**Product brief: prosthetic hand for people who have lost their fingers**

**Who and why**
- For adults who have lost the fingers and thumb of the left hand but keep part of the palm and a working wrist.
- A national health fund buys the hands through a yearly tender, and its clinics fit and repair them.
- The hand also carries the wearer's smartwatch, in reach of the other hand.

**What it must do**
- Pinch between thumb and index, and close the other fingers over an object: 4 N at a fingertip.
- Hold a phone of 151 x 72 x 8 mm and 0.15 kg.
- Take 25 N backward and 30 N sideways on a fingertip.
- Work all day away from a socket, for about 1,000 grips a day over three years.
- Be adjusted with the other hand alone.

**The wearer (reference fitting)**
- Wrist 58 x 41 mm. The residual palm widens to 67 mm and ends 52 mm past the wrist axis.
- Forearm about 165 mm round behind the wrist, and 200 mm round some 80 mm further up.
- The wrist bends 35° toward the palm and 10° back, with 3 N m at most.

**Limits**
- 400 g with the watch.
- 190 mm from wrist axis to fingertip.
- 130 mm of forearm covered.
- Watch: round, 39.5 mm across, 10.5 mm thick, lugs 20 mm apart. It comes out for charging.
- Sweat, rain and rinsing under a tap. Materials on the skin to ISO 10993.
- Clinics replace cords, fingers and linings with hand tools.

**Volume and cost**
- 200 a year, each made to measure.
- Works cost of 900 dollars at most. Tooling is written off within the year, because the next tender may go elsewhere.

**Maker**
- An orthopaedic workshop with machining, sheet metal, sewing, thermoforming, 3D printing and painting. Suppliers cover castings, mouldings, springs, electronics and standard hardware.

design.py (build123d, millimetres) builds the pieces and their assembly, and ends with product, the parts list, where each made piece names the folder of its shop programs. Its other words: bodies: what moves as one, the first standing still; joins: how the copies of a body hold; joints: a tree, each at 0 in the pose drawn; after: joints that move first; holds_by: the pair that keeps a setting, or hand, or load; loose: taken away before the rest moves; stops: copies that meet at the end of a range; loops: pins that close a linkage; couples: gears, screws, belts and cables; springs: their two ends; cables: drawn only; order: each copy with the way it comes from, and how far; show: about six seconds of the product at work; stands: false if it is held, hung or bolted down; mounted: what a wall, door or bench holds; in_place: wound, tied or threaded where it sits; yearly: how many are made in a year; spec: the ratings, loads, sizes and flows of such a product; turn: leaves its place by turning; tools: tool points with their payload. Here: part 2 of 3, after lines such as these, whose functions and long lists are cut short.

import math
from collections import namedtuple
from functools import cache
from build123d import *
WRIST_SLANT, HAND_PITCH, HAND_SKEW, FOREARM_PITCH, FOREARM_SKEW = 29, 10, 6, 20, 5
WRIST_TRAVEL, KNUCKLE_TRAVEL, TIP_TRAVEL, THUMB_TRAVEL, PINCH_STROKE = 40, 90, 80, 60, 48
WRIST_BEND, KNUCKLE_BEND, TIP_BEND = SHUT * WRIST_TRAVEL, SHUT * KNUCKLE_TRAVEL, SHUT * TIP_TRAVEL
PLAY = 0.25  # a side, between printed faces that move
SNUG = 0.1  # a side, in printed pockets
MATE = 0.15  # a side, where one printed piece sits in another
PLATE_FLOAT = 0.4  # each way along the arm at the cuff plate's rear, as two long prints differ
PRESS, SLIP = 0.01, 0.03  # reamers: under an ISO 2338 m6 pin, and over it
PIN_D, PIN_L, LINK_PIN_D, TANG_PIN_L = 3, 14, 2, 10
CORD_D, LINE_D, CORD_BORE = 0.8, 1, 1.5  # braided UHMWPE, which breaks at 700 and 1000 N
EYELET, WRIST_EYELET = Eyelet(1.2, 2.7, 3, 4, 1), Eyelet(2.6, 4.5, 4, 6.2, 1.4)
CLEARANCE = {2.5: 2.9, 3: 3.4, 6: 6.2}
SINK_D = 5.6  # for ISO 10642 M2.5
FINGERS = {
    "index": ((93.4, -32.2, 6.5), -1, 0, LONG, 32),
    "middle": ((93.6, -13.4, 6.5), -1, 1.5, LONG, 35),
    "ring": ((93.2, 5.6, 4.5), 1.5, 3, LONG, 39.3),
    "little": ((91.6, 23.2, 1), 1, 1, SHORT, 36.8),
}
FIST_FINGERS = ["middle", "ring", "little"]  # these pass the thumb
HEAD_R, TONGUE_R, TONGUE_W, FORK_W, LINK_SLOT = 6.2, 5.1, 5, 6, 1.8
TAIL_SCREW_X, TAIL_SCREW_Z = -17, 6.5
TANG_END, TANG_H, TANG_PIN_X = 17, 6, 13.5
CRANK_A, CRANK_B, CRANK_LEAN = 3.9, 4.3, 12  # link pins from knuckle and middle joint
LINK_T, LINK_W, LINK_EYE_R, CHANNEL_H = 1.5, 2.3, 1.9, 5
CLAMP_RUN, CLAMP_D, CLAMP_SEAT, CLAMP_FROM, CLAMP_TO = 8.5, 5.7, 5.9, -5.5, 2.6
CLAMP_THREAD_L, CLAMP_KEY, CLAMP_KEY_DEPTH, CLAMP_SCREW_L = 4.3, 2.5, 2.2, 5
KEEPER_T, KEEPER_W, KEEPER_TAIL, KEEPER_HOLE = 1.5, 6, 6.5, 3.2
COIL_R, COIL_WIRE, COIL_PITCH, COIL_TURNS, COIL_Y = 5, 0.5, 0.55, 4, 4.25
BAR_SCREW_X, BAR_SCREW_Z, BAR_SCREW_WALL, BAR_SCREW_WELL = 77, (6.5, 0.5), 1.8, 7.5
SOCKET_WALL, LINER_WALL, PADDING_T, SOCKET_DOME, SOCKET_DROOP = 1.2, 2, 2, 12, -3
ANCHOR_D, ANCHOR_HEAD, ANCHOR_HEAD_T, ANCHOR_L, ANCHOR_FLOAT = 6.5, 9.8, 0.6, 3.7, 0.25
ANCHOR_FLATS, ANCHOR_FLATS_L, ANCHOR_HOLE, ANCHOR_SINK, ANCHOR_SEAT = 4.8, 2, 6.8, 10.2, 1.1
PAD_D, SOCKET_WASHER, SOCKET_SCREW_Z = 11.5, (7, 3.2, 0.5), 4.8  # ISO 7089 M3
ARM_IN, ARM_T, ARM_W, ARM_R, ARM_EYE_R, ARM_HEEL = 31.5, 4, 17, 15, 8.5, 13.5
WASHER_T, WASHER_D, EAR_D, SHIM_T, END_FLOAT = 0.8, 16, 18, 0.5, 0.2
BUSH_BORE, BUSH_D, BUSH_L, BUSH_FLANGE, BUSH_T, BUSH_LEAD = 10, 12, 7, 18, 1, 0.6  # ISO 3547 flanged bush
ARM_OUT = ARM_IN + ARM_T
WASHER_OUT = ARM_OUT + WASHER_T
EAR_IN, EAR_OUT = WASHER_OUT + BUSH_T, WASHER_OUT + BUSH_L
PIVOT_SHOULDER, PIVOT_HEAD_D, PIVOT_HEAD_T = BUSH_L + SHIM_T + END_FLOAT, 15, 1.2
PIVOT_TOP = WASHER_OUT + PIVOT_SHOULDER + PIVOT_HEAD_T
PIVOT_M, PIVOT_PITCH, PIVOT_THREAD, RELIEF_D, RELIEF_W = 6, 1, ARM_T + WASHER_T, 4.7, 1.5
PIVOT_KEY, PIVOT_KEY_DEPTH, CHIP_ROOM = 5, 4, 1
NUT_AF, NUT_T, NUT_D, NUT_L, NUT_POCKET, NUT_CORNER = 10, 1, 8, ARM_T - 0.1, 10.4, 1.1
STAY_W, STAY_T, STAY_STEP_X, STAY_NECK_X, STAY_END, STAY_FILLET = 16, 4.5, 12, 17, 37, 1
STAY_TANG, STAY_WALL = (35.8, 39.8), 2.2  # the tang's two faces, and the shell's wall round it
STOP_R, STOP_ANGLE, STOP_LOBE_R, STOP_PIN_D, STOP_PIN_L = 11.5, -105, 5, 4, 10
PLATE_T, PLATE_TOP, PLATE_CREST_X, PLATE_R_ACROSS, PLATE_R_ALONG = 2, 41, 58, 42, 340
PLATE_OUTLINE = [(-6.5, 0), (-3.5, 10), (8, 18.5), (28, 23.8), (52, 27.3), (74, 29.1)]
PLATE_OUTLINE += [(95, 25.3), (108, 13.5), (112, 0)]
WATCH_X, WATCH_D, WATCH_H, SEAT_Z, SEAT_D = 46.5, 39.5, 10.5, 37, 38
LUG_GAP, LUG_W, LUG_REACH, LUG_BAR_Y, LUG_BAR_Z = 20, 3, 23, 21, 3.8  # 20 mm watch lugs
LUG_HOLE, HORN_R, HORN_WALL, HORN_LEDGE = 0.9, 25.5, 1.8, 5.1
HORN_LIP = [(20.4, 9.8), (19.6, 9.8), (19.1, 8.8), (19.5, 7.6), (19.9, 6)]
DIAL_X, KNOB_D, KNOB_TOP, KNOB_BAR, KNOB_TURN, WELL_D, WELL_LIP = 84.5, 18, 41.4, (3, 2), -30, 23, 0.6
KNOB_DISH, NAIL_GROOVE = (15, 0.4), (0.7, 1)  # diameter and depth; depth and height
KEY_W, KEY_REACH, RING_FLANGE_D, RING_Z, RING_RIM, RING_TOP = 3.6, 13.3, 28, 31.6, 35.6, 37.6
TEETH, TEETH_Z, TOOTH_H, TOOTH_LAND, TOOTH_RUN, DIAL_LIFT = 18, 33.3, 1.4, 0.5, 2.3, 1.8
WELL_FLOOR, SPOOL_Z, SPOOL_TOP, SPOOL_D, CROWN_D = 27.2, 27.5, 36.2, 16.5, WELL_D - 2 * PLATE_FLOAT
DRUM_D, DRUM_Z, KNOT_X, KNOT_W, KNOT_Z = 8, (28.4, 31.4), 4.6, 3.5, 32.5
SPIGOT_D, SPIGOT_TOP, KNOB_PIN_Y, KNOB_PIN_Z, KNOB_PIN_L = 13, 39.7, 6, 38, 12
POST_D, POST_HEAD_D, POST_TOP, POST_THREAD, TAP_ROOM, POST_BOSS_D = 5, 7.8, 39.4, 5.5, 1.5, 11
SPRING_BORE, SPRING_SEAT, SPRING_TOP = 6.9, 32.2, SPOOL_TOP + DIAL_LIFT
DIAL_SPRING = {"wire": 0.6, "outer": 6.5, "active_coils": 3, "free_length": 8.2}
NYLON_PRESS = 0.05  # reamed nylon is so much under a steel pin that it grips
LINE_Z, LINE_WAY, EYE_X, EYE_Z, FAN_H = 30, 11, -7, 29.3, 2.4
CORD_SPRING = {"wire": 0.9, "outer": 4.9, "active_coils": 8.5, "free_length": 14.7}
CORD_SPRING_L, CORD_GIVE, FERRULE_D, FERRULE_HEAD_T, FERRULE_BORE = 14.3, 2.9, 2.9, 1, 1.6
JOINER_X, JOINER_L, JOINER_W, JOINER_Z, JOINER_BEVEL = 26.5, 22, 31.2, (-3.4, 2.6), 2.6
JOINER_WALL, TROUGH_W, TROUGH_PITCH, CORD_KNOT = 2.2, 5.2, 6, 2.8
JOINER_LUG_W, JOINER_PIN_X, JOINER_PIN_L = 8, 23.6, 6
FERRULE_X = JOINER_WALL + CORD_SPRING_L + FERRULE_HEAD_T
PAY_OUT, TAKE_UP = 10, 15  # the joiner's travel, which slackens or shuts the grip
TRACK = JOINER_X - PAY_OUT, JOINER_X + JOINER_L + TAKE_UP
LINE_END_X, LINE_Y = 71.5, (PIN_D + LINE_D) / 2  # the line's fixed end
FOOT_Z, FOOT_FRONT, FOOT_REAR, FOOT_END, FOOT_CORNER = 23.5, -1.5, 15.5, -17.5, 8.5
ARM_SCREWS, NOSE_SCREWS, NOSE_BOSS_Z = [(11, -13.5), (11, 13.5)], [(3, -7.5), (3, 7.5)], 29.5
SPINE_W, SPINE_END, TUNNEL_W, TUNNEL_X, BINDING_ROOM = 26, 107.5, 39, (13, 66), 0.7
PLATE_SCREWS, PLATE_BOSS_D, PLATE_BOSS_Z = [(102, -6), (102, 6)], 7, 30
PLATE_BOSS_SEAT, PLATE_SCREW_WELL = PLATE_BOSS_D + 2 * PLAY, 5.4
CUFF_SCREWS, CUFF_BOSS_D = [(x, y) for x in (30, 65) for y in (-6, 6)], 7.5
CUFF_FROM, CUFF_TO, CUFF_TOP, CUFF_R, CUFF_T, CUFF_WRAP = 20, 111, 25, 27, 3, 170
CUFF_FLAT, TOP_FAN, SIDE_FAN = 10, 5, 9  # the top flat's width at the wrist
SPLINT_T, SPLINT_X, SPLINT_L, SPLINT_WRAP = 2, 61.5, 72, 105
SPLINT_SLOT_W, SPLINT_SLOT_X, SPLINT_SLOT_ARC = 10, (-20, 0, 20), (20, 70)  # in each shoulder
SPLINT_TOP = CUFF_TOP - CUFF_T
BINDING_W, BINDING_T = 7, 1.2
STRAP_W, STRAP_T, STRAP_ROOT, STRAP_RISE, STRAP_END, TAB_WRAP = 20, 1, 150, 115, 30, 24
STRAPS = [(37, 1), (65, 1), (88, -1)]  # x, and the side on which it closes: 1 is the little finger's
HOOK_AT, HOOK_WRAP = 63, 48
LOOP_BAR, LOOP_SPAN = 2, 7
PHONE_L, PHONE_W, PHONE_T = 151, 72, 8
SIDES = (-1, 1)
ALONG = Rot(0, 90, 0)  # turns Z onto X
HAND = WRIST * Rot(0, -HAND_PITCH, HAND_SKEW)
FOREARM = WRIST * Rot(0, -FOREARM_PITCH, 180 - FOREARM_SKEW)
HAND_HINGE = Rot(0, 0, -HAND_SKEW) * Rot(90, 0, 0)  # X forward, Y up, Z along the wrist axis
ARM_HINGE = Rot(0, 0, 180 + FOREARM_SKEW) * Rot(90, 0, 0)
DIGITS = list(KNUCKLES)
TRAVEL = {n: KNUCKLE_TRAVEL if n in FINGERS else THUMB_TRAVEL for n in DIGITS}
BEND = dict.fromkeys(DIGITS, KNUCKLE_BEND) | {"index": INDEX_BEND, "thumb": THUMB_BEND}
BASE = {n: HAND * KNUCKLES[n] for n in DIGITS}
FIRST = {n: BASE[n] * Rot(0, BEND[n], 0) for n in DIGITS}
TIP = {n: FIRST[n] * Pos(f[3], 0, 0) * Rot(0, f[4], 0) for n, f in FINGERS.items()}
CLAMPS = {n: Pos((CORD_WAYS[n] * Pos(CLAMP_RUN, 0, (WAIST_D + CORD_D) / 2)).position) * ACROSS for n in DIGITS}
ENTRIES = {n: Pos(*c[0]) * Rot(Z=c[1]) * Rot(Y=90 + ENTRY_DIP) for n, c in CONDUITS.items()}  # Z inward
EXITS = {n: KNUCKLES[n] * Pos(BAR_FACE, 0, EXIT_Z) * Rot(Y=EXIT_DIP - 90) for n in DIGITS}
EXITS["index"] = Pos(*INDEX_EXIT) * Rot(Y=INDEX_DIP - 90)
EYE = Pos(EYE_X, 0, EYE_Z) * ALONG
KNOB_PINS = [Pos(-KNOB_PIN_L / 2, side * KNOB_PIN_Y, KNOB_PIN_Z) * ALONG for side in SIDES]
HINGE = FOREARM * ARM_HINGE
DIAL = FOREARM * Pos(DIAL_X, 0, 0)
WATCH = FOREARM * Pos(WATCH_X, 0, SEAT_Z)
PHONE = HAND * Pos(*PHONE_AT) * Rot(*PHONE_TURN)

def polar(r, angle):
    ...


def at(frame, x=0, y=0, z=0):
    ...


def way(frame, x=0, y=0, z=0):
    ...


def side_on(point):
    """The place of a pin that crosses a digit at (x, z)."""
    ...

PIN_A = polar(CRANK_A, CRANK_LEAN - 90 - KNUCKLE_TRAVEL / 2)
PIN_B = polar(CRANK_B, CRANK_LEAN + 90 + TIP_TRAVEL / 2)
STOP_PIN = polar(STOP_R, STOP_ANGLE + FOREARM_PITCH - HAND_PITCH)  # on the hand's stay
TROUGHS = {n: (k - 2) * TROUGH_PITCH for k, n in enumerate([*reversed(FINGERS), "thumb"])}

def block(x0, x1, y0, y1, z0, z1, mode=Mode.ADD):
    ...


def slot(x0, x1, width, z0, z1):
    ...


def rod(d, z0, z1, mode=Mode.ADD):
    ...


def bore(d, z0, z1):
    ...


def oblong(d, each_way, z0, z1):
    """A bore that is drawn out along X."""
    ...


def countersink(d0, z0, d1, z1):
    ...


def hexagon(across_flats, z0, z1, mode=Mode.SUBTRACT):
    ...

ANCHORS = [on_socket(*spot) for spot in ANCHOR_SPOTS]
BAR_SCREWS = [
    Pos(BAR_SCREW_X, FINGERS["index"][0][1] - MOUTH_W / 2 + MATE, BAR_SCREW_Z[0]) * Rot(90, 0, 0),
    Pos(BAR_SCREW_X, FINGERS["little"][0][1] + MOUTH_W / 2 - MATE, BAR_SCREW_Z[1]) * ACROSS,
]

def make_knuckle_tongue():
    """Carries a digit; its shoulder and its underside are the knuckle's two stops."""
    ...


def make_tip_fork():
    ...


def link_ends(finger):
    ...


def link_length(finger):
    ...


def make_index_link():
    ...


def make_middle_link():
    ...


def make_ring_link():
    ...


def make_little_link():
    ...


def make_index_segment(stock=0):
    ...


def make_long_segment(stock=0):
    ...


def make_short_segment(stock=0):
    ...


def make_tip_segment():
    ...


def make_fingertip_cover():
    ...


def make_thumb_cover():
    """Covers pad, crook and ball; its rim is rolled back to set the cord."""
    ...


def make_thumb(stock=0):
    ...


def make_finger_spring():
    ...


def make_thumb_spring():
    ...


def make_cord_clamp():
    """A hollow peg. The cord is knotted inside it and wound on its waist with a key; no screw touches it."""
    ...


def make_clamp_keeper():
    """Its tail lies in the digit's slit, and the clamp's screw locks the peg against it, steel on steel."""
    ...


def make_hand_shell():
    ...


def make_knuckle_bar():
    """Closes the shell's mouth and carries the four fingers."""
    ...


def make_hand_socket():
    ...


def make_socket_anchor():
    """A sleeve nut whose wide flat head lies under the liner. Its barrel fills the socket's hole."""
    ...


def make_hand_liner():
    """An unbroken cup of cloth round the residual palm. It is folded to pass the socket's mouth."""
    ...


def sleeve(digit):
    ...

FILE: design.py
# ---- Wrist hinge
def stay_outline():
    with BuildSketch(mode=Mode.PRIVATE) as outline:
        RectangleRounded(STAY_END, STAY_W, 3, align=(Align.MIN, Align.CENTER))
        SlotCenterPoint(Vector(STOP_PIN) / 2, STOP_PIN, 2 * STOP_LOBE_R)
        Circle(EAR_D / 2)
        corners = [v for v in outline.vertices() if abs(Vector(v).length - EAR_D / 2) < 0.01]
        fillet([v for v in corners if v.X < 0 or v.Y > 0], 3.2)
        fillet(outline.vertices().sort_by_distance((STOP_LOBE_R, -STAY_W / 2))[0], 3.2)
    return outline.sketch


def make_hand_stay():
    """The hinge's head. Its tang is bonded into the shell, and spreads the hinge's moment along it."""
    (low, high), neck, r = STAY_TANG, EAR_IN + STAY_T, STAY_FILLET
    with BuildPart() as stay:
        with BuildSketch(Plane.XZ) as side:
            roots = (STAY_STEP_X, EAR_IN), (STAY_NECK_X, high)
            tang = (STAY_STEP_X, low), (STAY_END, low), (STAY_END, high)
            head = (STAY_NECK_X, neck), (-EAR_D, neck), (-EAR_D, EAR_IN)
            Polygon(roots[0], *tang, roots[1], *head, align=None)
            fillet([side.vertices().sort_by_distance(root)[0] for root in roots], r)
        extrude(amount=20, both=True)
        rod(EAR_D, neck, PIVOT_TOP)
        fillet(stay.edges().filter_by(GeomType.CIRCLE).filter_by_position(Axis.Z, neck - 0.1, neck + 0.1), r)
        extrude(stay_outline(), PIVOT_TOP, (0, 0, 1), mode=Mode.INTERSECT)
        bore(BUSH_D, EAR_IN, EAR_OUT)
        countersink(BUSH_D + 2 * BUSH_LEAD, EAR_IN, BUSH_D, EAR_IN + BUSH_LEAD)
        bore(PIVOT_HEAD_D + 2 * PLAY, EAR_OUT, PIVOT_TOP)
        with Locations(STOP_PIN):
            bore(STOP_PIN_D - PRESS, EAR_IN, PIVOT_TOP)
    return stay.part


def arm_outline(top):
    """The arm's leg as far up as top. The ends of the notch in its heel are the wrist's two stops."""
    middle = STOP_ANGLE + WRIST_BEND - WRIST_TRAVEL / 2
    depth, half = polar(STOP_R, WRIST_TRAVEL / 2 - math.degrees(SNUG / STOP_R))
    heel, r = Rot(Z=middle), STOP_PIN_D / 2 + SNUG
    with BuildSketch(mode=Mode.PRIVATE) as outline:
        horns = [at(heel, ARM_HEEL, side * ARM_EYE_R) for side in SIDES]
        with BuildLine():
            Polyline((0, ARM_EYE_R), (0, top), (-ARM_W, top), (-ARM_W, -4), *horns, at(heel, 0, ARM_EYE_R))
            ThreePointArc(at(heel, 0, ARM_EYE_R), polar(ARM_EYE_R, 45), (0, ARM_EYE_R))
        make_face()
        for corner, radius in (((0, ARM_EYE_R), 5), ((-ARM_W, -4), 8), (horns[1], 1)):
            fillet(outline.vertices().sort_by_distance(corner)[0], radius)
        with Locations(heel * Pos(depth - r, 0)):
            RectangleRounded(10, 2 * (half + r), r, align=(Align.MIN, Align.CENTER), mode=Mode.SUBTRACT)
    return outline.sketch


def foot_outline():
    """The arm's foot, from the end of its bend, in the forearm's frame."""
    with BuildSketch(mode=Mode.PRIVATE) as outline:
        bend = [tuple(at(ARM_HINGE, x, 0, ARM_IN - ARM_R))[:2] for x in (-ARM_W, 0)]
        corner = [(FOOT_FRONT, FOOT_END + FOOT_CORNER), (FOOT_FRONT + FOOT_CORNER, FOOT_END)]
        Polygon(*bend, *corner, (FOOT_REAR, FOOT_END), align=None)
        fillet(outline.vertices().filter_by_position(Axis.Y, FOOT_END, 0), 3)
    return outline.sketch


def nut_pocket():
    with BuildSketch(mode=Mode.PRIVATE) as pocket:
        RegularPolygon(NUT_POCKET / 2, 6, major_radius=False)
        fillet(pocket.vertices(), NUT_CORNER)
    return pocket.sketch


def make_hinge_arm():
    """Bent from plate. It arches from the pivot over the wrist, and its foot lies under the frame."""
    with BuildPart() as arm:
        with BuildSketch(Plane.YZ.rotated((0, 0, FOREARM_SKEW))):
            with Locations((0, FOOT_Z - 30)):
                RectangleRounded(2 * ARM_OUT, 2 * (30 + ARM_T), ARM_R + ARM_T)
                RectangleRounded(2 * ARM_IN, 2 * 30, ARM_R, mode=Mode.SUBTRACT)
        extrude(amount=30, both=True)
        leg = ARM_HINGE * Pos(Z=ARM_IN - ARM_R) * arm_outline(FOOT_Z + 2 * ARM_T)
        extrude(leg, 30, way(ARM_HINGE, z=1), mode=Mode.INTERSECT)
        extrude(Pos(Z=FOOT_Z) * foot_outline(), ARM_T, (0, 0, 1))
        extrude(ARM_HINGE * Pos(Z=ARM_IN) * nut_pocket(), NUT_T, way(ARM_HINGE, z=1), mode=Mode.SUBTRACT)
        with Locations(ARM_HINGE):
            bore(NUT_D + SNUG, ARM_IN, ARM_OUT)
        with Locations(*[(*spot, FOOT_Z) for spot in ARM_SCREWS + NOSE_SCREWS]):
            bore(CLEARANCE[2.5], 0, ARM_T)
            countersink(SINK_D, 0, CLEARANCE[2.5], (SINK_D - CLEARANCE[2.5]) / 2)
    return arm.part


def make_pivot_screw():
    """A shoulder screw. The shoulder, at z = 0, clamps washer and arm against the nut's flange."""
    top = PIVOT_SHOULDER + PIVOT_HEAD_T
    with BuildPart() as screw:
        rod(PIVOT_M, -PIVOT_THREAD, -RELIEF_W)
        chamfer(screw.edges().sort_by(Axis.Z)[0], 0.5)
        rod(RELIEF_D, -RELIEF_W, 0)
        rod(BUSH_BORE - SLIP, 0, PIVOT_SHOULDER)
        chamfer(screw.edges().filter_by_position(Axis.Z, -0.1, 0.1).sort_by(SortBy.LENGTH)[-1], 0.3)
        rod(PIVOT_HEAD_D, PIVOT_SHOULDER, top)
        hexagon(PIVOT_KEY, top - PIVOT_KEY_DEPTH, top)
        bore(PIVOT_KEY, top - PIVOT_KEY_DEPTH - CHIP_ROOM, top)
    return screw.part


def make_pivot_nut():
    """A steel thread for the pivot screw; its barrel ends just short of the washer."""
    with BuildPart() as nut:
        rod(NUT_D, 0, NUT_L)
        chamfer(nut.edges().sort_by(Axis.Z)[-1], 0.15)
        hexagon(NUT_AF, 0, NUT_T, Mode.ADD)
        Hole(PIVOT_M / 2)
    return nut.part


def washer(d, hole, thickness):
    with BuildPart() as ring:
        rod(d, 0, thickness)
        Hole(hole / 2)
    return ring.part


def make_thrust_washer():
    return washer(WASHER_D, CLEARANCE[PIVOT_M], WASHER_T)


def make_pivot_shim():
    return washer(PIVOT_HEAD_D, BUSH_BORE + 2 * MATE, SHIM_T)


# ---- Forearm
@cache
def under_plate(depth):
    """All that lies deeper than this under the plate's doubly curved face."""
    with BuildPart() as crown:
        for x in range(-12, 121, 22):
            top = PLATE_TOP - (x - PLATE_CREST_X) ** 2 / (2 * PLATE_R_ALONG)
            arc = [polar(PLATE_R_ACROSS - depth, angle) for angle in (15, 90, 165)]
            with BuildSketch(Plane((x, 0, top - PLATE_R_ACROSS), (0, 1, 0), (1, 0, 0))):
                with BuildLine():
                    ThreePointArc(*arc)
                    Line(arc[-1], arc[0])
                make_face()
        loft()
    return crown.part


def plate_outline():
    with BuildSketch() as outline:
        with BuildLine():
            Spline(*PLATE_OUTLINE, *[(x, -y) for x, y in PLATE_OUTLINE[-2:0:-1]], periodic=True)
        make_face()
    return outline.sketch


def make_cuff_plate():
    with BuildPart() as bosses:
        with Locations(*PLATE_SCREWS):
            rod(PLATE_BOSS_D, PLATE_BOSS_Z, PLATE_TOP)
        with Locations(*NOSE_SCREWS):
            rod(PLATE_BOSS_D, NOSE_BOSS_Z, PLATE_TOP)
        with Locations((WATCH_X, 0)):
            rod(SEAT_D + 7, SEAT_Z - 1.5, PLATE_TOP)
        with Locations((DIAL_X, 0)):
            rod(RING_FLANGE_D, RING_RIM, PLATE_TOP)
        block(WATCH_X, DIAL_X, -KEY_W, KEY_W, RING_RIM, PLATE_TOP)  # a web backs the well's front notch
        with Locations(*[(JOINER_X + TAKE_UP, y, LINE_Z) for y in TROUGHS.values()]):  # ribs shut the hatch
            block(PLAY, JOINER_L - PLAY, -0.8, 0.8, JOINER_Z[1] + PLAY, 10)
        add(under_plate(PLATE_T / 2), mode=Mode.INTERSECT)
    with BuildPart() as horn:  # a clip between two lugs; the watch is pressed in and pulled out by one hand
        with BuildSketch(Plane.XZ) as profile:
            inner = HORN_R - HORN_WALL
            wall = [(inner, HORN_LEDGE - HORN_WALL), (inner, -7), (HORN_R, -7), (HORN_R, HORN_LEDGE)]
            ledge = [(LUG_REACH + 1, HORN_LEDGE), (LUG_REACH + 0.8, HORN_LEDGE + 1)]
            with Locations((0, SEAT_Z)):
                Polygon(*wall, *ledge, *HORN_LIP, align=None)
            fillet(profile.vertices().group_by(Axis.X)[-1].sort_by(Axis.Y)[-1], 0.5)
        revolve(axis=Axis.Z)
        block(PLAY - LUG_GAP / 2, LUG_GAP / 2 - PLAY, -30, 30, 0, 50, Mode.INTERSECT)
    with BuildPart() as plate:
        add(under_plate(0))
        extrude(plate_outline(), 50, (0, 0, 1), mode=Mode.INTERSECT)
        fillet(plate.faces().sort_by(Axis.Z)[-1].edges(), 0.8)
        with Locations((WATCH_X, 0)):
            add(horn.part)
            rod(SEAT_D, 30, SEAT_Z)
        add(under_plate(PLATE_T), mode=Mode.SUBTRACT)
        add(bosses.part)
        with BuildPart(mode=Mode.SUBTRACT):  # the watch's dish, between the horns
            with Locations((WATCH_X, 0, SEAT_Z + 2.5)):
                Cone(SEAT_D / 2, SEAT_D / 2 + 4, 5)
            with Locations((WATCH_X, 0)):
                add(horn.part, mode=Mode.SUBTRACT)
        with Locations((DIAL_X, 0)):
            bore(WELL_D, 30, 45)
            fillet(plate.edges(Select.NEW).filter_by_position(Axis.Z, RING_RIM + 1, PLATE_TOP), WELL_LIP)
            bore(RING_FLANGE_D + 2 * PLAY, 30, RING_RIM)
            with PolarLocations(0, 3, 60):
                slot(0, KEY_REACH + MATE, KEY_W + 2 * MATE, 30, 45)
        with Locations(*PLATE_SCREWS):
            bore(3.5, PLATE_BOSS_Z, PLATE_BOSS_Z + 5)
        with Locations(*NOSE_SCREWS):
            bore(3.5, NOSE_BOSS_Z, NOSE_BOSS_Z + 4.7)
    return plate.part


def joiner_section(play):
    """Across the joiner, which slides on its floor."""
    with BuildSketch(Plane.YZ, mode=Mode.PRIVATE) as outline:
        with Locations((0, JOINER_Z[0])):
            Rectangle(JOINER_W + 2 * play, JOINER_Z[1] - JOINER_Z[0] + play, align=(Align.CENTER, Align.MIN))
        chamfer(outline.vertices().group_by(Axis.Y)[-1], JOINER_BEVEL)
    return outline.sketch

def make_forearm_frame(stock=0):
    """The spine under the plate: cord eye, a closed tunnel for the joiner, and the dial's well."""
    floor, hatch = LINE_Z + JOINER_Z[0], JOINER_X + TAKE_UP
    with BuildPart() as frame:
        with BuildSketch(Plane.XY.offset(CUFF_TOP)):
            with Locations(((EYE_X + SPINE_END) / 2, 0)):
                SlotOverall(SPINE_END - EYE_X, SPINE_W)
            flank = [(FOOT_FRONT, 10), *[(x, TUNNEL_W / 2) for x in TUNNEL_X], (DIAL_X - 10, 10)]
            Polygon(*[(x, -y) for x, y in flank], *reversed(flank), align=None)
            with Locations((SPINE_END - 10, 0)):
                RectangleRounded(20.4, SPINE_W - 3, 5)
            with Locations((DIAL_X, 0)):
                Circle(RING_FLANGE_D / 2 + 1.5)
        extrude(amount=20)
        add(under_plate(PLATE_T + SNUG), mode=Mode.INTERSECT)
        slot(FOOT_FRONT - MATE, FOOT_REAR, 60, CUFF_TOP, FOOT_Z + ARM_T)
        with Locations((WATCH_X, 0)):
            bore(SEAT_D + 7 + 2 * PLAY, SEAT_Z - 1.5 - SNUG, 50)
        with Locations((DIAL_X, 0)):
            rod(POST_BOSS_D, SPLINT_TOP, CUFF_TOP)
            bore(POST_D - NYLON_PRESS - stock, SPLINT_TOP, WELL_FLOOR)
            bore(SPOOL_D + 2 * PLAY, WELL_FLOOR, 50)
            bore(RING_FLANGE_D + 2 * PLAY, RING_Z, 50)
        extrude(Pos(TRACK[0], 0, LINE_Z) * joiner_section(PLAY), TRACK[1] - TRACK[0], mode=Mode.SUBTRACT)
        slot(hatch - PLAY, TRACK[1], JOINER_W + 2 * PLAY, floor, 50)
        slot(hatch, hatch + JOINER_PIN_X + JOINER_LUG_W / 2 + PLAY, LINE_WAY, floor, 50)
        slot(hatch, PLATE_SCREWS[0][0], SPINE_W - 4 * PLATE_T, RING_Z, 50)
        with BuildSketch(Plane.XY.offset(LINE_Z - FAN_H / 2)):  # the cords fan out from the eye to the joiner
            edge = [(EYE_X + WRIST_EYELET.length, 1.3), (TRACK[0] + 1, 2 * TROUGH_PITCH + 1)]
            Polygon(*[(x, -y) for x, y in edge], *reversed(edge), align=None)
        extrude(amount=FAN_H, mode=Mode.SUBTRACT)
        block(TRACK[1], DIAL_X, 1, LINE_WAY / 2, DRUM_Z[0], 50, Mode.SUBTRACT)  # the line's way to the drum
        with Locations((LINE_END_X, -LINE_Y, LINE_Z)):  # its other end's knot
            slot(0, KNOT_W, KNOT_W, -KNOT_W / 2, 20)
            with Locations(ALONG):
                bore(CORD_BORE, -4, 0)
        with Locations(EYE):
            size, depth = WRIST_EYELET.d + 2 * MATE - stock, WRIST_EYELET.length + SNUG
            bore(size, 0, depth)
            countersink(size, depth, 0, depth + 0.3 * size)
            seat = WRIST_EYELET.flange_d + 2 * MATE
            slot(-seat, seat / 2, seat, -1, WRIST_EYELET.flange_t)
        with Locations(*PLATE_SCREWS):  # the nose bosses locate the plate; its rear bosses and screws lie in slots
            oblong(PLATE_BOSS_SEAT, PLATE_FLOAT, PLATE_BOSS_Z, 50)
            oblong(CLEARANCE[2.5], PLATE_FLOAT, CUFF_TOP, PLATE_BOSS_Z)
            oblong(PLATE_SCREW_WELL, PLATE_FLOAT, CUFF_TOP, PLATE_BOSS_Z - PLATE_T)
            slot(0, PLATE_BOSS_D, PLATE_SCREW_WELL, CUFF_TOP, CUFF_TOP + BINDING_ROOM)  # open to the binding's room
        with Locations(*NOSE_SCREWS):
            bore(PLATE_BOSS_SEAT, NOSE_BOSS_Z, 50)
            bore(CLEARANCE[2.5], CUFF_TOP, NOSE_BOSS_Z)
        with Locations(*ARM_SCREWS):
            bore(3.5, CUFF_TOP, 50)
        for x in (CUFF_FROM + 2, CUFF_TO - 2):  # room for the cuff's bound edges
            slot(x - BINDING_W / 2, x + BINDING_W / 2, SPINE_W + 1, CUFF_TOP, CUFF_TOP + BINDING_ROOM)
        with Locations(*CUFF_SCREWS):
            rod(CUFF_BOSS_D, SPLINT_TOP, CUFF_TOP)
            bore(3.5, SPLINT_TOP, SPLINT_TOP + 5)
    return frame.part


@cache
def saw_teeth():
    """Face teeth on z = 0 whose upright flanks look clockwise, against the line's pull."""
    with BuildPart() as tooth:
        with BuildSketch(Plane.YZ):
            Polygon((0, 0), (TOOTH_RUN, 0), (TOOTH_LAND, TOOTH_H), (0, TOOTH_H), align=None)
        extrude(amount=CROWN_D, dir=(1, 0, 0))
        rod(CROWN_D, 0, TOOTH_H, Mode.INTERSECT)
        bore(SPOOL_D + 2 * PLAY, 0, TOOTH_H)
    with BuildPart() as teeth:
        with PolarLocations(0, TEETH):
            add(tooth.part)
    return teeth.part


def make_spool(stock=0):
    """Turns on the post, whose spring presses its crown of teeth down into the ring's."""
    with BuildPart() as spool:
        rod(SPOOL_D, SPOOL_Z, DRUM_Z[0])
        chamfer(spool.edges().sort_by(Axis.Z)[0], 0.3)
        rod(DRUM_D, *DRUM_Z)
        rod(SPOOL_D, DRUM_Z[1], SPOOL_TOP)
        rod(CROWN_D, TEETH_Z + TOOTH_H, SPOOL_TOP)
        rod(SPIGOT_D, SPOOL_TOP, SPIGOT_TOP)
        chamfer(spool.edges().sort_by(Axis.Z)[-1], 0.3)
        with Locations(Pos(0, 0, TEETH_Z + TOOTH_H) * Rot(180, 0, 0)):
            add(saw_teeth())
        bore(POST_D + SNUG - stock, SPOOL_Z, SPRING_SEAT)
        bore(SPRING_BORE, SPRING_SEAT, SPOOL_TOP)
        bore(POST_HEAD_D + 2 * PLAY, SPOOL_TOP, SPIGOT_TOP)
        slot(0, SPIGOT_D, KNOT_W, SPOOL_TOP, SPIGOT_TOP)  # for the knob's key
        slot(KNOT_X, SPOOL_D / 2 + SNUG, KNOT_W, KNOT_Z, SPOOL_TOP)  # the line's knot lies here
        with Locations((KNOT_X + 1, 0)):
            bore(CORD_BORE, LINE_Z, KNOT_Z)
        with Locations(*KNOB_PINS):
            bore(LINK_PIN_D + 2 * SNUG, 0, KNOB_PIN_L)
    return spool.part


def make_ratchet_ring():
    with BuildPart() as ring:
        rod(RING_FLANGE_D, RING_Z, RING_RIM)
        chamfer(ring.edges().sort_by(Axis.Z)[0], 0.3)
        with PolarLocations(0, 3, 60):
            block(0, KEY_REACH, -KEY_W / 2, KEY_W / 2, RING_RIM, RING_TOP)
        bore(WELL_D, TEETH_Z, RING_TOP)
        bore(SPOOL_D + 2 * PLAY, RING_Z, TEETH_Z)
        with Locations(Pos(0, 0, TEETH_Z) * Rot(Z=KNOB_TURN)):
            add(saw_teeth())
    return ring.part


def make_dial_knob(stock=0):
    (bar_w, bar_h), (dish_d, dish_depth), (groove_depth, groove_h) = KNOB_BAR, KNOB_DISH, NAIL_GROOVE
    with BuildPart() as knob:
        rod(KNOB_D, SPOOL_TOP, KNOB_TOP)
        fillet(knob.edges().sort_by(Axis.Z)[-1], 0.6)
        bore(dish_d, KNOB_TOP - dish_depth, KNOB_TOP)
        with BuildSketch(Plane.XZ):  # two nails lift it by this groove
            with Locations((KNOB_D / 2, KNOB_TOP - 1)):
                Polygon((0, 0), (-groove_depth, 0), (0, -groove_h), align=None)
        revolve(axis=Axis.Z, mode=Mode.SUBTRACT)
        with BuildSketch(Plane.XZ):
            with Locations((0, KNOB_TOP - 1)):
                Ellipse(KNOB_D / 2 - 0.8, bar_h + 1)
        extrude(amount=bar_w / 2, both=True)
        bore(SPIGOT_D + 2 * MATE, SPOOL_TOP, SPIGOT_TOP)
        key = KNOT_W / 2 - MATE
        block(KNOT_X + MATE, SPOOL_D / 2 - 0.5, -key, key, SPOOL_TOP + 0.5, SPIGOT_TOP)
        with Locations(*KNOB_PINS):
            Hole((LINK_PIN_D - NYLON_PRESS - stock) / 2)
    return knob.part


def make_dial_post():
    """The spool's axle. Its head seats the spring and ends the knob's lift; a cuff screw holds it down."""
    with BuildPart() as post:
        rod(POST_D, SPLINT_TOP, SPRING_TOP)
        rod(POST_HEAD_D, SPRING_TOP, POST_TOP)
        chamfer([post.edges().sort_by(Axis.Z)[end] for end in (0, -1)], 0.3)
        bore(2.5, SPLINT_TOP, SPLINT_TOP + POST_THREAD)
        bore(2.05, SPLINT_TOP, SPLINT_TOP + POST_THREAD + TAP_ROOM)
    return post.part


def make_cord_joiner():
    """A sledge with a trough for each cord's spring. The dial's line draws it by the pin in its lug."""
    low, high = JOINER_Z
    with BuildPart() as joiner:
        extrude(joiner_section(0), JOINER_L)
        chamfer(joiner.faces().sort_by(Axis.X)[0].edges(), 0.4)
        with BuildSketch(Plane.XY.offset(low)):
            SlotCenterPoint((JOINER_L, 0), (JOINER_PIN_X, 0), JOINER_LUG_W)
        extrude(amount=high - low)
        with Locations(*[(0, y) for y in TROUGHS.values()]):
            slot(JOINER_WALL, FERRULE_X, TROUGH_W, 0, high)
            slot(FERRULE_X, FERRULE_X + CORD_KNOT, CORD_KNOT, -CORD_KNOT / 2, high)
            with Locations(ALONG):
                bore(TROUGH_W, JOINER_WALL, FERRULE_X)
                bore(CORD_BORE, 0, JOINER_WALL)
                countersink(CORD_BORE + 1.2, 0, CORD_BORE, JOINER_WALL - 0.6)
        with Locations((JOINER_PIN_X, 0)):
            Hole((PIN_D + 2 * SNUG) / 2)
            bore(PIN_D + 2 * CORD_BORE, -CORD_BORE / 2, CORD_BORE / 2)
            slot(0, JOINER_LUG_W, PIN_D + 2 * CORD_BORE, -CORD_BORE / 2, CORD_BORE / 2)
    return joiner.part


def make_cord_ferrule():
    """The cord's knot draws its head onto the spring; its stem lands before the spring is solid."""
    with BuildPart() as ferrule:
        rod(FERRULE_D, JOINER_WALL + CORD_GIVE, FERRULE_X)
        rod(CORD_SPRING["outer"], FERRULE_X - FERRULE_HEAD_T, FERRULE_X)
        chamfer([ferrule.edges().sort_by(Axis.Z)[end] for end in (0, -1)], 0.3)
        Hole(FERRULE_BORE / 2, FERRULE_X)
    return ferrule.part


def make_cord_spring():
    outer, wire = CORD_SPRING["outer"], CORD_SPRING["wire"]
    return washer(outer, outer - 2 * wire, CORD_SPRING_L)


# ---- Cuff. A band is its width, its thickness, and the steps from its middle toward +Y and -Y.
Bend = namedtuple("Bend", "angle radius")  # it curls upward if the angle is positive; the inner radius
Flat = namedtuple("Flat", "length fan", defaults=[0])  # with a fan angle, a wedge that widens toward +X


def swing(step, thickness):
    """The axis about which a bend or a wedge swings the band's section on toward +Y, and the angle."""
    if isinstance(step, Flat):
        return Axis((-step.length / math.radians(step.fan), 0, 0), (0, 0, 1)), step.fan
    height = thickness + step.radius if step.angle > 0 else -step.radius
    return Axis((0, 0, height), (step.angle, 0, 0)), abs(step.angle)


def is_straight(step):
    return isinstance(step, Flat) and not step.fan


def walk(steps, side=1, thickness=0):
    """The frame on a band's underside after these steps."""
    frame = Location()
    for step in steps:
        if is_straight(step):
            frame *= Pos(Y=side * step.length)
        else:
            axis, angle = swing(step, thickness)
            turn = Location((0, 0, 0), axis.direction, side * angle)
            frame *= Pos(axis.position) * turn * Pos(-axis.position)
    return frame


def side_flat(x):
    return Flat(x * math.radians(SIDE_FAN), SIDE_FAN)


def from_top(x, inner, angle):
    """The steps round the forearm from the middle of its back."""
    top = Flat((CUFF_FLAT + x * math.radians(TOP_FAN)) / 2, TOP_FAN / 2)
    return [top, Bend(-90, inner), side_flat(x), Bend(90 - angle, inner)]


# The lower corners turn so far to meet the wedge under the arm.
BELLY = 90 - math.degrees(math.atan(math.tan(math.radians(TOP_FAN / 2)) * math.sin(math.radians(SIDE_FAN))))


def belly_flat(x):
    """Half of the wedge between the two lower corners."""
    edge = walk(from_top(x, CUFF_R, 90 + BELLY))
    return Flat(at(edge).Y, math.degrees(math.asin(way(edge, x=1).Y)))


def from_below(x, angle):
    """The steps round the cuff's outside from the middle of its underside."""
    upper = [side_flat(x), Bend(BELLY - angle, CUFF_R)] if angle > BELLY else []
    return [belly_flat(x), Bend(-min(angle, BELLY), CUFF_R), *upper]


def wrap(x, length, thickness, inner, angle):
    return length, thickness, from_top(x, inner, angle), from_top(x, inner, angle)


def strap_band(x, side):
    """Sewn to one side of the cuff, led under the arm and through its loop, and folded back."""
    over = CUFF_R + STRAP_T + LOOP_BAR
    fold = [Flat(STRAP_T), Bend(180, LOOP_BAR / 2), Flat(STRAP_T)]
    back = [Bend(STRAP_RISE - BELLY, over), side_flat(x), Bend(BELLY - STRAP_END, over)]
    runs = [*from_below(x, STRAP_RISE), *fold, *back], from_below(x, STRAP_ROOT)
    return STRAP_W, STRAP_T, *runs[::side]


CUFF_L, CUFF_X = CUFF_TO - CUFF_FROM, (CUFF_FROM + CUFF_TO) / 2
SPLINT_R = CUFF_R - CUFF_T - SPLINT_T
CUFF_BAND = wrap(CUFF_X, CUFF_L, CUFF_T, CUFF_R - CUFF_T, CUFF_WRAP)
SPLINT_BAND = wrap(SPLINT_X, SPLINT_L, SPLINT_T, SPLINT_R, SPLINT_WRAP)
LINER_BAND = wrap(SPLINT_X, SPLINT_L, PADDING_T, SPLINT_R - PADDING_T, SPLINT_WRAP)
STRAP_BANDS = [strap_band(*strap) for strap in STRAPS]
TAB_FOLD = [Flat(STRAP_T / 2), Bend(196, LOOP_BAR / 2), Flat(9)]
TAB_BAND = STRAP_W, STRAP_T, [Flat(STRAP_T / 2), Bend(-TAB_WRAP, CUFF_R)], TAB_FOLD
HOOK_BAND = STRAP_W, LOOP_BAR, *2 * [[Flat(LOOP_BAR / 2), Bend(-HOOK_WRAP / 2, CUFF_R + STRAP_T)]]
SPLINT_SCREWS = [*CUFF_SCREWS, (DIAL_X, 0)]
CUFF_HOLES = [(x - CUFF_X, y, CUFF_BOSS_D + 0.5) for x, y in CUFF_SCREWS]
CUFF_HOLES += [(DIAL_X - CUFF_X, 0, POST_BOSS_D + 0.5)]
CUFF_HOLES += [(x - CUFF_X, y, 6) for x, y in PLATE_SCREWS if x > CUFF_FROM]  # for the key
SPLINT_HOLES = [(x - SPLINT_X, y, CLEARANCE[2.5]) for x, y in SPLINT_SCREWS]


def banded(section, thickness, *runs):
    """A section in the XZ plane, carried through a band's steps."""
    with BuildPart() as strip:
        for side, steps in zip((1, -1), runs):
            for k, step in enumerate(steps):
                frame = walk(steps[:k], side, thickness)
                if is_straight(step):
                    extrude(frame * section, step.length, way(frame, y=side))
                else:
                    axis, angle = swing(step, thickness)
                    placed = Axis(at(frame, *axis.position), way(frame, *axis.direction) * side)
                    revolve(frame * section, placed, angle)
    return strip.part


def band(width, thickness, *runs, holes=(), sink=0):
    with BuildSketch(Plane.XZ) as section:
        Rectangle(width, thickness, align=(Align.CENTER, Align.MIN))
    with BuildPart() as strip:
        add(banded(section.sketch.face(), thickness, *runs))
        for x, y, d in holes:
            with Locations((x, y)):
                bore(d, -2, thickness + 1)
                if sink:
                    countersink(sink + 1, -0.5, d, (sink - d) / 2)
    return strip.part


def make_soft_cuff():
    return band(*CUFF_BAND, holes=CUFF_HOLES)


def make_forearm_socket():
    """Slots round both shoulders lighten it; cuff and liner cover them."""
    top, (start, end) = SPLINT_BAND[2][0], SPLINT_SLOT_ARC
    with BuildPart() as socket:
        add(band(*SPLINT_BAND, holes=SPLINT_HOLES, sink=SINK_D))
        for side in SIDES:
            first, last = (walk([top, Bend(-angle, SPLINT_R)], side) for angle in SPLINT_SLOT_ARC)
            with BuildSketch(Plane(first * Rot(X=90))):
                with Locations(*[(x, SPLINT_T / 2) for x in SPLINT_SLOT_X]):
                    Rectangle(SPLINT_SLOT_W, 2 * SPLINT_T)
            shoulder = Axis(at(first, z=-SPLINT_R), way(first, x=-side))
            revolve(axis=shoulder, revolution_arc=end - start, mode=Mode.SUBTRACT)
            with Locations(*[frame * Pos(x, 0) for frame in (first, last) for x in SPLINT_SLOT_X]):
                bore(SPLINT_SLOT_W, -2, SPLINT_T + 1)
    return socket.part


def make_forearm_liner():
    return band(*LINER_BAND)  # it covers the flush screw heads


def make_strap():
    return band(*STRAP_BANDS[0])


def make_middle_strap():
    return band(*STRAP_BANDS[1])


def make_rear_strap():
    return band(*STRAP_BANDS[2])


def make_loop_tab():
    return band(*TAB_BAND)  # its end is stitched down behind the loop


def make_hook_pad():
    return band(*HOOK_BAND)


# ---- Bought parts
def binding(end):
    """Folded over the cuff's front (-1) or rear (1) edge; its stitches draw a furrow in it."""
    with BuildSketch(Plane.XZ) as section:
        with Locations(Pos(end * CUFF_L / 2, CUFF_T / 2) * Rot(Z=90 + 90 * end)):
            with Locations((BINDING_W / 2 - 1.5, 0)):
                RectangleRounded(BINDING_W, CUFF_T + 2 * BINDING_T, 2.2)
            Rectangle(BINDING_W, CUFF_T, align=(Align.MIN, Align.CENTER), mode=Mode.SUBTRACT)
            with Locations((BINDING_W - 4, CUFF_T / 2 + BINDING_T)):
                Circle(0.35, mode=Mode.SUBTRACT)
    return banded(section.sketch.face(), *CUFF_BAND[1:])


def make_edge_binding():
    return binding(-1)


def make_rear_binding():
    return binding(1)


def eyelet(size):
    with BuildPart() as guide:
        rod(size.flange_d, 0, size.flange_t)
        rod(size.d, 0, size.length)
        Hole(size.bore / 2)
        for end, radius in ((0, size.flange_t), (-1, 0.5)):
            rims = guide.edges().filter_by(GeomType.CIRCLE).group_by(Axis.Z)[end]
            fillet(rims.sort_by(SortBy.RADIUS)[0], radius)
    return guide.part


def make_strap_loop():
    with BuildPart() as loop:
        with BuildLine() as path:
            half = STRAP_W / 2 + LOOP_BAR
            corners = [(half, 0), (half, LOOP_SPAN), (-half, LOOP_SPAN), (-half, 0)]
            FilletPolyline(*corners, radius=1.5, close=True)
        wire = path.wire()
        with BuildSketch(Plane(wire @ 0, z_dir=wire % 0)):
            Circle(LOOP_BAR / 2)
        sweep(path=wire)
    return loop.part


def make_watch():
    r = WATCH_D / 2
    with BuildPart() as watch:
        with BuildSketch(Plane.XZ):
            with BuildLine():
                Polyline((0, WATCH_H), (0, 0), (r - 5, 0))
                ThreePointArc((r - 5, 0), (r - 0.3, 4.8), (r - 0.7, 9))
                Polyline((r - 0.7, 9), (r - 1.1, 9), (r - 1.1, 8.7), (r - 1.4, 8.7), (r - 1.4, 9.3))
                ThreePointArc((r - 1.4, 9.3), (r - 2.6, 10.2), (r - 4.2, WATCH_H))
                Line((r - 4.2, WATCH_H), (0, WATCH_H))
            make_face()
        revolve(axis=Axis.Z)
        with BuildSketch(Plane.YZ.offset(LUG_GAP / 2), Plane.YZ.offset(-LUG_GAP / 2 - LUG_W)) as lugs:
            half = [(LUG_REACH, 2), (LUG_REACH, 5.6), (15, 8.4)]
            Polygon(*half, *[(-y, z) for y, z in reversed(half)], align=None)
            fillet(lugs.vertices(), 1.4)
        extrude(amount=LUG_W)
        with Locations(*[Pos(0, s * LUG_BAR_Y, LUG_BAR_Z) * ALONG for s in SIDES]):
            bore(LUG_HOLE, -LUG_GAP / 2 - 1.4, LUG_GAP / 2 + 1.4)
        with BuildSketch(*[Plane.YZ.rotated((0, 0, a)).offset(r - 1.5) for a in (152, 208)]):
            with Locations((0, 5.8)):
                SlotOverall(5, 2.4)  # keys
        extrude(amount=2)
        with Locations(Pos(-r, 0, 5.8) * ALONG):
            bore(1, -1, 1)  # microphone
    return watch.part


def make_phone():
    with BuildPart() as phone:
        with BuildSketch():
            RectangleRounded(PHONE_W, PHONE_L, 8)
        extrude(amount=PHONE_T / 2, both=True)
        fillet(phone.faces().sort_by(Axis.Z)[-1].edges(), 3.5)
        fillet(phone.faces().sort_by(Axis.Z)[0].edges(), 1.5)
        with BuildSketch(Plane.XY.offset(PHONE_T / 2)):  # the camera's island, lenses and flash
            with Locations((-21, 53)):
                RectangleRounded(17, 29, 4)
        extrude(amount=1.4)
        with Locations((-24, 53, PHONE_T / 2)):
            with GridLocations(0, 9, 1, 3):
                bore(7, 0.3, 1.4)
                bore(3, -0.8, 1.4)
            with Locations((7, 9)):
                bore(3.6, 0.3, 1.4)
        with BuildSketch(Plane.YZ.offset(1 - PHONE_W / 2)):  # volume key
            with Locations((42, -1)):
                SlotOverall(20, 2)
        extrude(amount=-1.6)
    return phone.part


def make_wrist_bush():
    with BuildPart() as bush:
        rod(BUSH_D, BUSH_T - BUSH_L, BUSH_T)
        chamfer(bush.edges().sort_by(Axis.Z)[0], 0.3)
        rod(BUSH_FLANGE, 0, BUSH_T)
        Hole(BUSH_BORE / 2)
        rims = bush.edges().filter_by(GeomType.CIRCLE).group_by(Axis.Z)[-1].sort_by(SortBy.RADIUS)
        chamfer(rims[0], 0.2)
    return bush.part


def make_dial_spring():
    outer, wire = DIAL_SPRING["outer"], DIAL_SPRING["wire"]
    return washer(outer, outer - 2 * wire, SPRING_TOP - SPRING_SEAT)


def dowel(d, length):
    with BuildPart() as pin:
        rod(d, 0, length)
        chamfer(pin.edges().filter_by(GeomType.CIRCLE), d / 10)
    return pin.part


def insert(d, length):
    with BuildPart() as bush:
        rod(d + 1, -length, 0)
        Hole(d / 2)
    return bush.part


def countersunk_screw(d, length):
    with BuildPart() as screw:
        rod(d, -length, 0)
        chamfer(screw.edges().sort_by(Axis.Z)[0], d / 10)
        Cone(d / 2, 1.12 * d, 0.62 * d, align=(Align.CENTER, Align.CENTER, Align.MAX))
        hexagon(d - 1, -0.44 * d, 0)
    return screw.part


def button_screw(d, length):
    with BuildPart() as screw:
        rod(1.9 * d, 0, 0.55 * d)
        fillet(screw.edges().sort_by(Axis.Z)[-1], 0.47 * d)
        rod(d, -length, 0)
        chamfer(screw.edges().sort_by(Axis.Z)[0], 0.12 * d)
        hexagon(d - 1, 0.2 * d, d)
    return screw.part


# ---- Places of the copies
def link_place(finger):
    a, b = link_ends(finger)
    return Plane(a, b - a, way(BASE[finger], y=1)).location * Pos(0, 0, -LINK_T / 2)


def pin_place(frame, point, length):
    return frame * side_on(point) * Pos(0, 0, -length / 2)


def strap_place(strap):
    """The middle of a strap, under the arm, with Z outward."""
    x = strap[0]
    return FOREARM * Pos(x, 0, CUFF_TOP) * walk([*from_top(x, CUFF_R, 90 + BELLY), belly_flat(x)])


def round_cuff(strap, angle):
    """A place on the cuff's closing side, so far up from below; Y leads on upward."""
    x, side = strap
    return strap_place(strap) * walk(from_below(x, angle), side) * Rot(Z=90 - 90 * side)


def tab_place(strap):
    beyond = math.degrees((LOOP_SPAN + 1.5 * STRAP_T) / (CUFF_R + STRAP_T + LOOP_BAR / 2))
    return round_cuff(strap, STRAP_RISE + beyond)


def loop_place(strap):
    near = at(round_cuff(strap, STRAP_RISE), 0, STRAP_T, STRAP_T + LOOP_BAR / 2)
    far, across = at(tab_place(strap), 0, -STRAP_T / 2, STRAP_T + LOOP_BAR / 2), way(tab_place(strap), x=1)
    return Plane(near, across, across.cross(far - near)).location


CUFF = FOREARM * Pos(CUFF_X, 0, SPLINT_TOP)
KNOB = DIAL * Rot(Z=KNOB_TURN)
COILS = [(n, BASE[n] * Pos(0, side * COIL_Y, 0)) for n in DIGITS for side in SIDES]
CLAMP_PLACES = [FIRST[n] * CLAMPS[n] for n in DIGITS]
ANCHOR_PLACES = [HAND * place for place in ANCHORS]
SOCKET_SEATS = [place * Pos(Z=SOCKET_SCREW_Z) for place in ANCHOR_PLACES]
ARM_SEATS = [FOREARM * Pos(*spot, FOOT_Z) * Rot(X=180) for spot in ARM_SCREWS]
NOSE_SEATS = [FOREARM * Pos(*spot, FOOT_Z) * Rot(X=180) for spot in NOSE_SCREWS]
NOSE_BOSSES = [seat * Pos(Z=FOOT_Z - NOSE_BOSS_Z) for seat in NOSE_SEATS]
PLATE_BOSSES = [FOREARM * Pos(*spot, PLATE_BOSS_Z) * Rot(X=180) for spot in PLATE_SCREWS]
CUFF_BOSSES = [FOREARM * Pos(*spot, SPLINT_TOP) * Rot(X=180) for spot in SPLINT_SCREWS]
SPLINT = FOREARM * Pos(SPLINT_X, 0, SPLINT_TOP - SPLINT_T)
HOOK_PADS = [round_cuff(s, HOOK_AT) * Pos(Z=STRAP_T) for s in STRAPS]
JOINER = FOREARM * Pos(JOINER_X, 0, LINE_Z)
FERRULES = {n: JOINER * Pos(Y=TROUGHS[n]) * ALONG for n in DIGITS}
STAY = HAND * HAND_HINGE

if __name__ == "__main__":
    tongue, fork, long_segment = make_knuckle_tongue(), make_tip_fork(), make_long_segment()
    tip, tip_cover = make_tip_segment(), make_fingertip_cover()
    finger_spring, thumb_spring = make_finger_spring(), make_thumb_spring()
    clamp, clamp_screw, keeper = make_cord_clamp(), button_screw(3, CLAMP_SCREW_L), make_clamp_keeper()
    anchor, socket_washer, cord_eyelet = make_socket_anchor(), washer(*SOCKET_WASHER), eyelet(EYELET)
    joint_pin, tang_pin = dowel(PIN_D, PIN_L), dowel(LINK_PIN_D, TANG_PIN_L)
    tongue_pin, fork_pin = dowel(LINK_PIN_D, TONGUE_W), dowel(LINK_PIN_D, FORK_W)
    tongue_screw, cuff_screw = countersunk_screw(2.5, 8), countersunk_screw(2.5, 6)
    shell_screw, plate_screw = button_screw(3, 6), button_screw(2.5, 6)
    m3_insert, small_insert, knob_pin = insert(3, 4), insert(2.5, 4), dowel(LINK_PIN_D, KNOB_PIN_L)
    tab, hook_pad, loop = make_loop_tab(), make_hook_pad(), make_strap_loop()
    ferrule, cord_spring = make_cord_ferrule(), make_cord_spring()
    arm_screw, nose_screw = countersunk_screw(2.5, 8), countersunk_screw(2.5, 10)
    assembly = Compound(children=[
        FOREARM * make_forearm_frame(),  # Forearm frame-1
        FOREARM * make_cuff_plate(),  # Cuff plate-1
        *[boss * small_insert for boss in PLATE_BOSSES + NOSE_BOSSES],  # Plate insert
        *[boss * Pos(0, 0, PLATE_T) * plate_screw for boss in PLATE_BOSSES],  # Plate screw
        DIAL * make_ratchet_ring(),  # Ratchet ring-1
        DIAL * make_dial_post(),  # Dial post-1
        DIAL * Pos(0, 0, SPRING_SEAT) * make_dial_spring(),  # Dial spring-1
        KNOB * make_spool(),  # Spool-1
        KNOB * make_dial_knob(),  # Dial knob-1
        *[KNOB * place * knob_pin for place in KNOB_PINS],  # Knob pin
        FOREARM * EYE * eyelet(WRIST_EYELET),  # Wrist eyelet-1
        JOINER * make_cord_joiner(),  # Cord joiner-1
        JOINER * Pos(JOINER_PIN_X, 0, JOINER_Z[0]) * dowel(PIN_D, JOINER_PIN_L),  # Joiner pin-1
        *[FERRULES[n] * ferrule for n in DIGITS],  # Cord ferrule
        *[FERRULES[n] * Pos(Z=JOINER_WALL) * cord_spring for n in DIGITS],  # Cord spring
        WATCH * make_watch(),  # Watch-1
        CUFF * make_soft_cuff(),  # Soft cuff-1
        CUFF * make_edge_binding(),  # Edge binding-1
        CUFF * make_rear_binding(),  # Rear binding-1
        SPLINT * make_forearm_socket(),  # Forearm socket-1
        SPLINT * Pos(0, 0, -PADDING_T) * make_forearm_liner(),  # Forearm liner-1
        *[boss * small_insert for boss in CUFF_BOSSES[:-1]],  # Cuff insert
        *[boss * Pos(0, 0, SPLINT_T) * cuff_screw for boss in CUFF_BOSSES],  # Cuff screw
        strap_place(STRAPS[0]) * make_strap(),  # Strap-1
        strap_place(STRAPS[1]) * make_middle_strap(),  # Middle strap-1
        strap_place(STRAPS[2]) * make_rear_strap(),  # Rear strap-1
        *[place * hook_pad for place in HOOK_PADS],  # Hook pad
        *[tab_place(s) * tab for s in STRAPS],  # Loop tab
        *[loop_place(s) * loop for s in STRAPS],  # Strap loop
        FOREARM * make_hinge_arm(),  # Hinge arm-1
        *[seat * Pos(Z=-ARM_T) * small_insert for seat in ARM_SEATS],  # Arm insert
        *[seat * arm_screw for seat in ARM_SEATS],  # Arm screw
        *[seat * nose_screw for seat in NOSE_SEATS],  # Nose screw
        HINGE * Pos(Z=ARM_IN) * make_pivot_nut(),  # Pivot nut-1
        HINGE * Pos(Z=ARM_OUT) * make_thrust_washer(),  # Thrust washer-1
        HINGE * Pos(Z=WASHER_OUT) * make_pivot_screw(),  # Pivot screw-1
        STAY * make_hand_stay(),  # Hand stay-1
        STAY * Pos(Z=EAR_IN) * Rot(X=180) * make_wrist_bush(),  # Wrist bush-1
        STAY * Pos(Z=EAR_OUT) * make_pivot_shim(),  # Pivot shim-1
        STAY * Pos(*STOP_PIN, EAR_IN + STAY_T - STOP_PIN_L) * dowel(STOP_PIN_D, STOP_PIN_L),  # Stop pin-1
        HAND * make_hand_shell(),  # Hand shell-1
        HAND * make_knuckle_bar(),  # Knuckle bar-1
        *[HAND * place * m3_insert for place in BAR_SCREWS],  # Bar insert
        *[HAND * place * Pos(0, 0, BAR_SCREW_WALL) * shell_screw for place in BAR_SCREWS],  # Bar screw
        HAND * make_hand_socket(),  # Hand socket-1
        HAND * make_hand_liner(),  # Hand liner-1
        *[place * Pos(Z=-ANCHOR_SEAT - ANCHOR_HEAD_T) * anchor for place in ANCHOR_PLACES],  # Socket anchor
        *[seat * Rot(X=180) * socket_washer for seat in SOCKET_SEATS],  # Socket washer
        *[seat * shell_screw for seat in SOCKET_SEATS],  # Socket screw
        HAND * sleeve("index"),  # Index sleeve-1

        HAND * sleeve("middle"),  # Middle sleeve-1
        HAND * sleeve("ring"),  # Ring sleeve-1
        HAND * sleeve("little"),  # Little sleeve-1
        HAND * sleeve("thumb"),  # Thumb sleeve-1
        *[HAND * ENTRIES[n] * cord_eyelet for n in DIGITS],  # Entry eyelet
        *[HAND * EXITS[n] * cord_eyelet for n in DIGITS],  # Exit eyelet
        *[BASE[n] * tongue for n in DIGITS],  # Knuckle tongue
        *[BASE[n] * Pos(TAIL_SCREW_X, 0, TAIL_SCREW_Z) * tongue_screw for n in DIGITS],  # Tongue screw
        *[pin_place(BASE[n], (0, 0), PIN_L) * joint_pin for n in DIGITS],  # Knuckle pin
        *[pin_place(BASE[n], PIN_A, TONGUE_W) * tongue_pin for n in FINGERS],  # Tongue pin
        *[place * finger_spring for n, place in COILS if n in FINGERS],  # Finger spring
        *[place * thumb_spring for n, place in COILS if n not in FINGERS],  # Thumb spring
        FIRST["index"] * make_index_segment(),  # Index segment-1
        *[FIRST[n] * long_segment for n in ("middle", "ring")],  # Long segment
        FIRST["little"] * make_short_segment(),  # Short segment-1
        FIRST["thumb"] * make_thumb(),  # Thumb-1
        *[place * clamp for place in CLAMP_PLACES],  # Cord clamp
        *[place * Pos(Z=CLAMP_TO) * keeper for place in CLAMP_PLACES],  # Clamp keeper
        *[place * Pos(Z=CLAMP_TO + KEEPER_T) * clamp_screw for place in CLAMP_PLACES],  # Clamp screw
        link_place("index") * make_index_link(),  # Index link-1
        link_place("middle") * make_middle_link(),  # Middle link-1
        link_place("ring") * make_ring_link(),  # Ring link-1
        link_place("little") * make_little_link(),  # Little link-1
        *[TIP[n] * fork for n in FINGERS],  # Tip fork
        *[pin_place(TIP[n], (0, 0), PIN_L) * joint_pin for n in FINGERS],  # Middle pin
        *[pin_place(TIP[n], PIN_B, FORK_W) * fork_pin for n in FINGERS],  # Fork pin
        *[pin_place(TIP[n], (TANG_PIN_X, 0), TANG_PIN_L) * tang_pin for n in FINGERS],  # Tang pin
        *[TIP[n] * tip for n in FINGERS],  # Tip segment
        *[TIP[n] * tip_cover for n in FINGERS],  # Fingertip cover
        FIRST["thumb"] * make_thumb_cover(),  # Thumb cover-1
        PHONE * make_phone(),  # Phone-1
    ])

# ---- The product
GLOSS, MATT, CLOTH, CORD = "#2b2e33 gloss paint", "#26262a plastic", "#43434b fabric", "#b9cfe8 plastic"
OPEN, FIST = -WRIST_BEND, WRIST_TRAVEL - WRIST_BEND
NUMBER = {n: k for k, n in enumerate(DIGITS, 1)}
SEGMENT = {"index": "Index segment-1", "middle": "Long segment-1", "ring": "Long segment-2"}
SEGMENT |= {"little": "Short segment-1", "thumb": "Thumb-1"}
LINK = {n: f"{n.capitalize()} link-1" for n in FINGERS}
SPRINGS = [*[f"Finger spring-{k}" for k in range(1, 9)], "Thumb spring-1", "Thumb spring-2"]
SLEEVES = [f"{n.capitalize()} sleeve" for n in DIGITS]
TIP_PIECES = ["Tip fork", "Middle pin", "Fork pin", "Tang pin", "Tip segment", "Fingertip cover"]
CLAMP_PIECES = ["Cord clamp", "Clamp screw", "Clamp keeper"]
STRAP_COPIES = ["Strap-1", "Middle strap-1", "Rear strap-1"]
BUSH = f"flanged composite bush {BUSH_BORE} x {BUSH_D} x {BUSH_L}, flange {BUSH_FLANGE}"
BUSH_MATERIAL = "stainless steel strip with sintered bronze and PTFE lining"
TUBE = "PTFE tube 2.5 x 1.5"
GUIDE = "flanged ceramic eyelet {} x {} x {}, flange {}, polished"
SMARTWATCH = "smartwatch 40 mm, 20 mm lugs, sealed and self-powered"
TO_MEASURE = "made for each wearer, to the cast of the residual limb"


def copies(piece, count):
    return [f"{piece}-{k}" for k in range(1, count + 1)]


def made(material, finish, *names, **more):
    common = {"material": material, "finish": finish, **more}
    return {name: {"folder": name.lower().replace(" ", "_"), **common} for name in names}


def bought(name, material, finish, grams, **more):
    return {"bought": name, "material": material, "finish": finish, "grams": grams, **more}


def stainless(standard, *names):
    part = {"bought": standard, "material": "stainless steel 304", "finish": "stainless steel"}
    return {name: dict(part) for name in names}


def thread(d, pitch, start, end, male=False):
    return [{"male": male, "d": d, "pitch": pitch, "from": start, "to": end}]


def put(what, frame, x=0, y=0, z=0, travel=30):
    names = [what] if isinstance(what, str) else what
    return {"put": names, "from": way(frame, x, y, z), "travel": travel}


def put_each(piece, places):
    """One step for each copy that goes into the hand along its own axis."""
    return [put(f"{piece}-{k}", HAND * place, z=1) for k, place in enumerate(places, 1)]


def group(name, first, *steps):
    return {"group": name, "steps": [{"put": [first]}, *steps]}


def stops(joint, between, *ends):
    return [{"joint": joint, "at": end, "between": between} for end in ends]


def hinge(name, on, moves, frame, low, high, **more):
    place = {"at": at(frame), "axis": way(frame, y=1), "range": [low, high]}
    return {"name": name, "type": "hinge", "on": on, "moves": moves, **place, **more}


def linkage(finger, turn):
    """How far the tip and the link turn when the knuckle turns so far from the pose."""
    length = FINGERS[finger][3]

    def angles(bend):
        reach = Vector(*polar(length, -bend)) - Vector(*PIN_A)
        d, bar, heading = reach.length, link_length(finger), math.atan2(reach.Y, reach.X)
        at_tongue = math.acos((d * d + bar * bar - CRANK_B**2) / (2 * d * bar))
        at_joint = math.acos((d * d + CRANK_B**2 - bar * bar) / (2 * d * CRANK_B))
        return math.degrees(at_joint - heading) - bend, -math.degrees(heading + at_tongue)

    return [b - a for a, b in zip(angles(BEND[finger]), angles(BEND[finger] + turn))]


def finger_joints(n):
    low = map(math.floor, linkage(n, -BEND[n]))
    high = map(math.ceil, linkage(n, TRAVEL[n] - BEND[n]))
    tip_range, link_range = zip(low, high)
    return [
        hinge(f"{n} middle joint", n, f"{n} tip", TIP[n], *tip_range),
        hinge(f"{n} link", "hand", f"{n} link", BASE[n] * Pos(PIN_A[0], 0, PIN_A[1]), *link_range),
    ]


def knuckle_stops(n):
    return stops(f"{n} knuckle", [SEGMENT[n], f"Knuckle tongue-{NUMBER[n]}"], -BEND[n], TRAVEL[n] - BEND[n])


def digit_joins(n):
    """Joint and link pins are pressed into the metal, and can be drifted out. The tang pin is shut in."""
    k = NUMBER[n]
    joins = [
        [f"Knuckle pin-{k}", f"Knuckle tongue-{k}", "press"],
        [f"Clamp screw-{k}", f"Cord clamp-{k}", "glue"],  # thread locker, at 0.9 N m
        [f"Entry eyelet-{k}", "Hand shell-1", "glue"],
        [f"Exit eyelet-{k}", "Knuckle bar-1" if n in FIST_FINGERS else "Hand shell-1", "glue"],
    ]
    # A cover is stretched over its crooked, ringed core
    if n not in FINGERS:
        return [*joins, ["Thumb cover-1", "Thumb-1", "press"]]
    return [
        *joins,
        [f"Fingertip cover-{k}", f"Tip segment-{k}", "press"],
        [f"Middle pin-{k}", f"Tip fork-{k}", "press"],
        [f"Tongue pin-{k}", f"Knuckle tongue-{k}", "press"],
        [f"Fork pin-{k}", f"Tip fork-{k}", "press"],
        [f"Tip fork-{k}", f"Tip segment-{k}", "glue"],  # epoxy fills the play round the tang
    ]
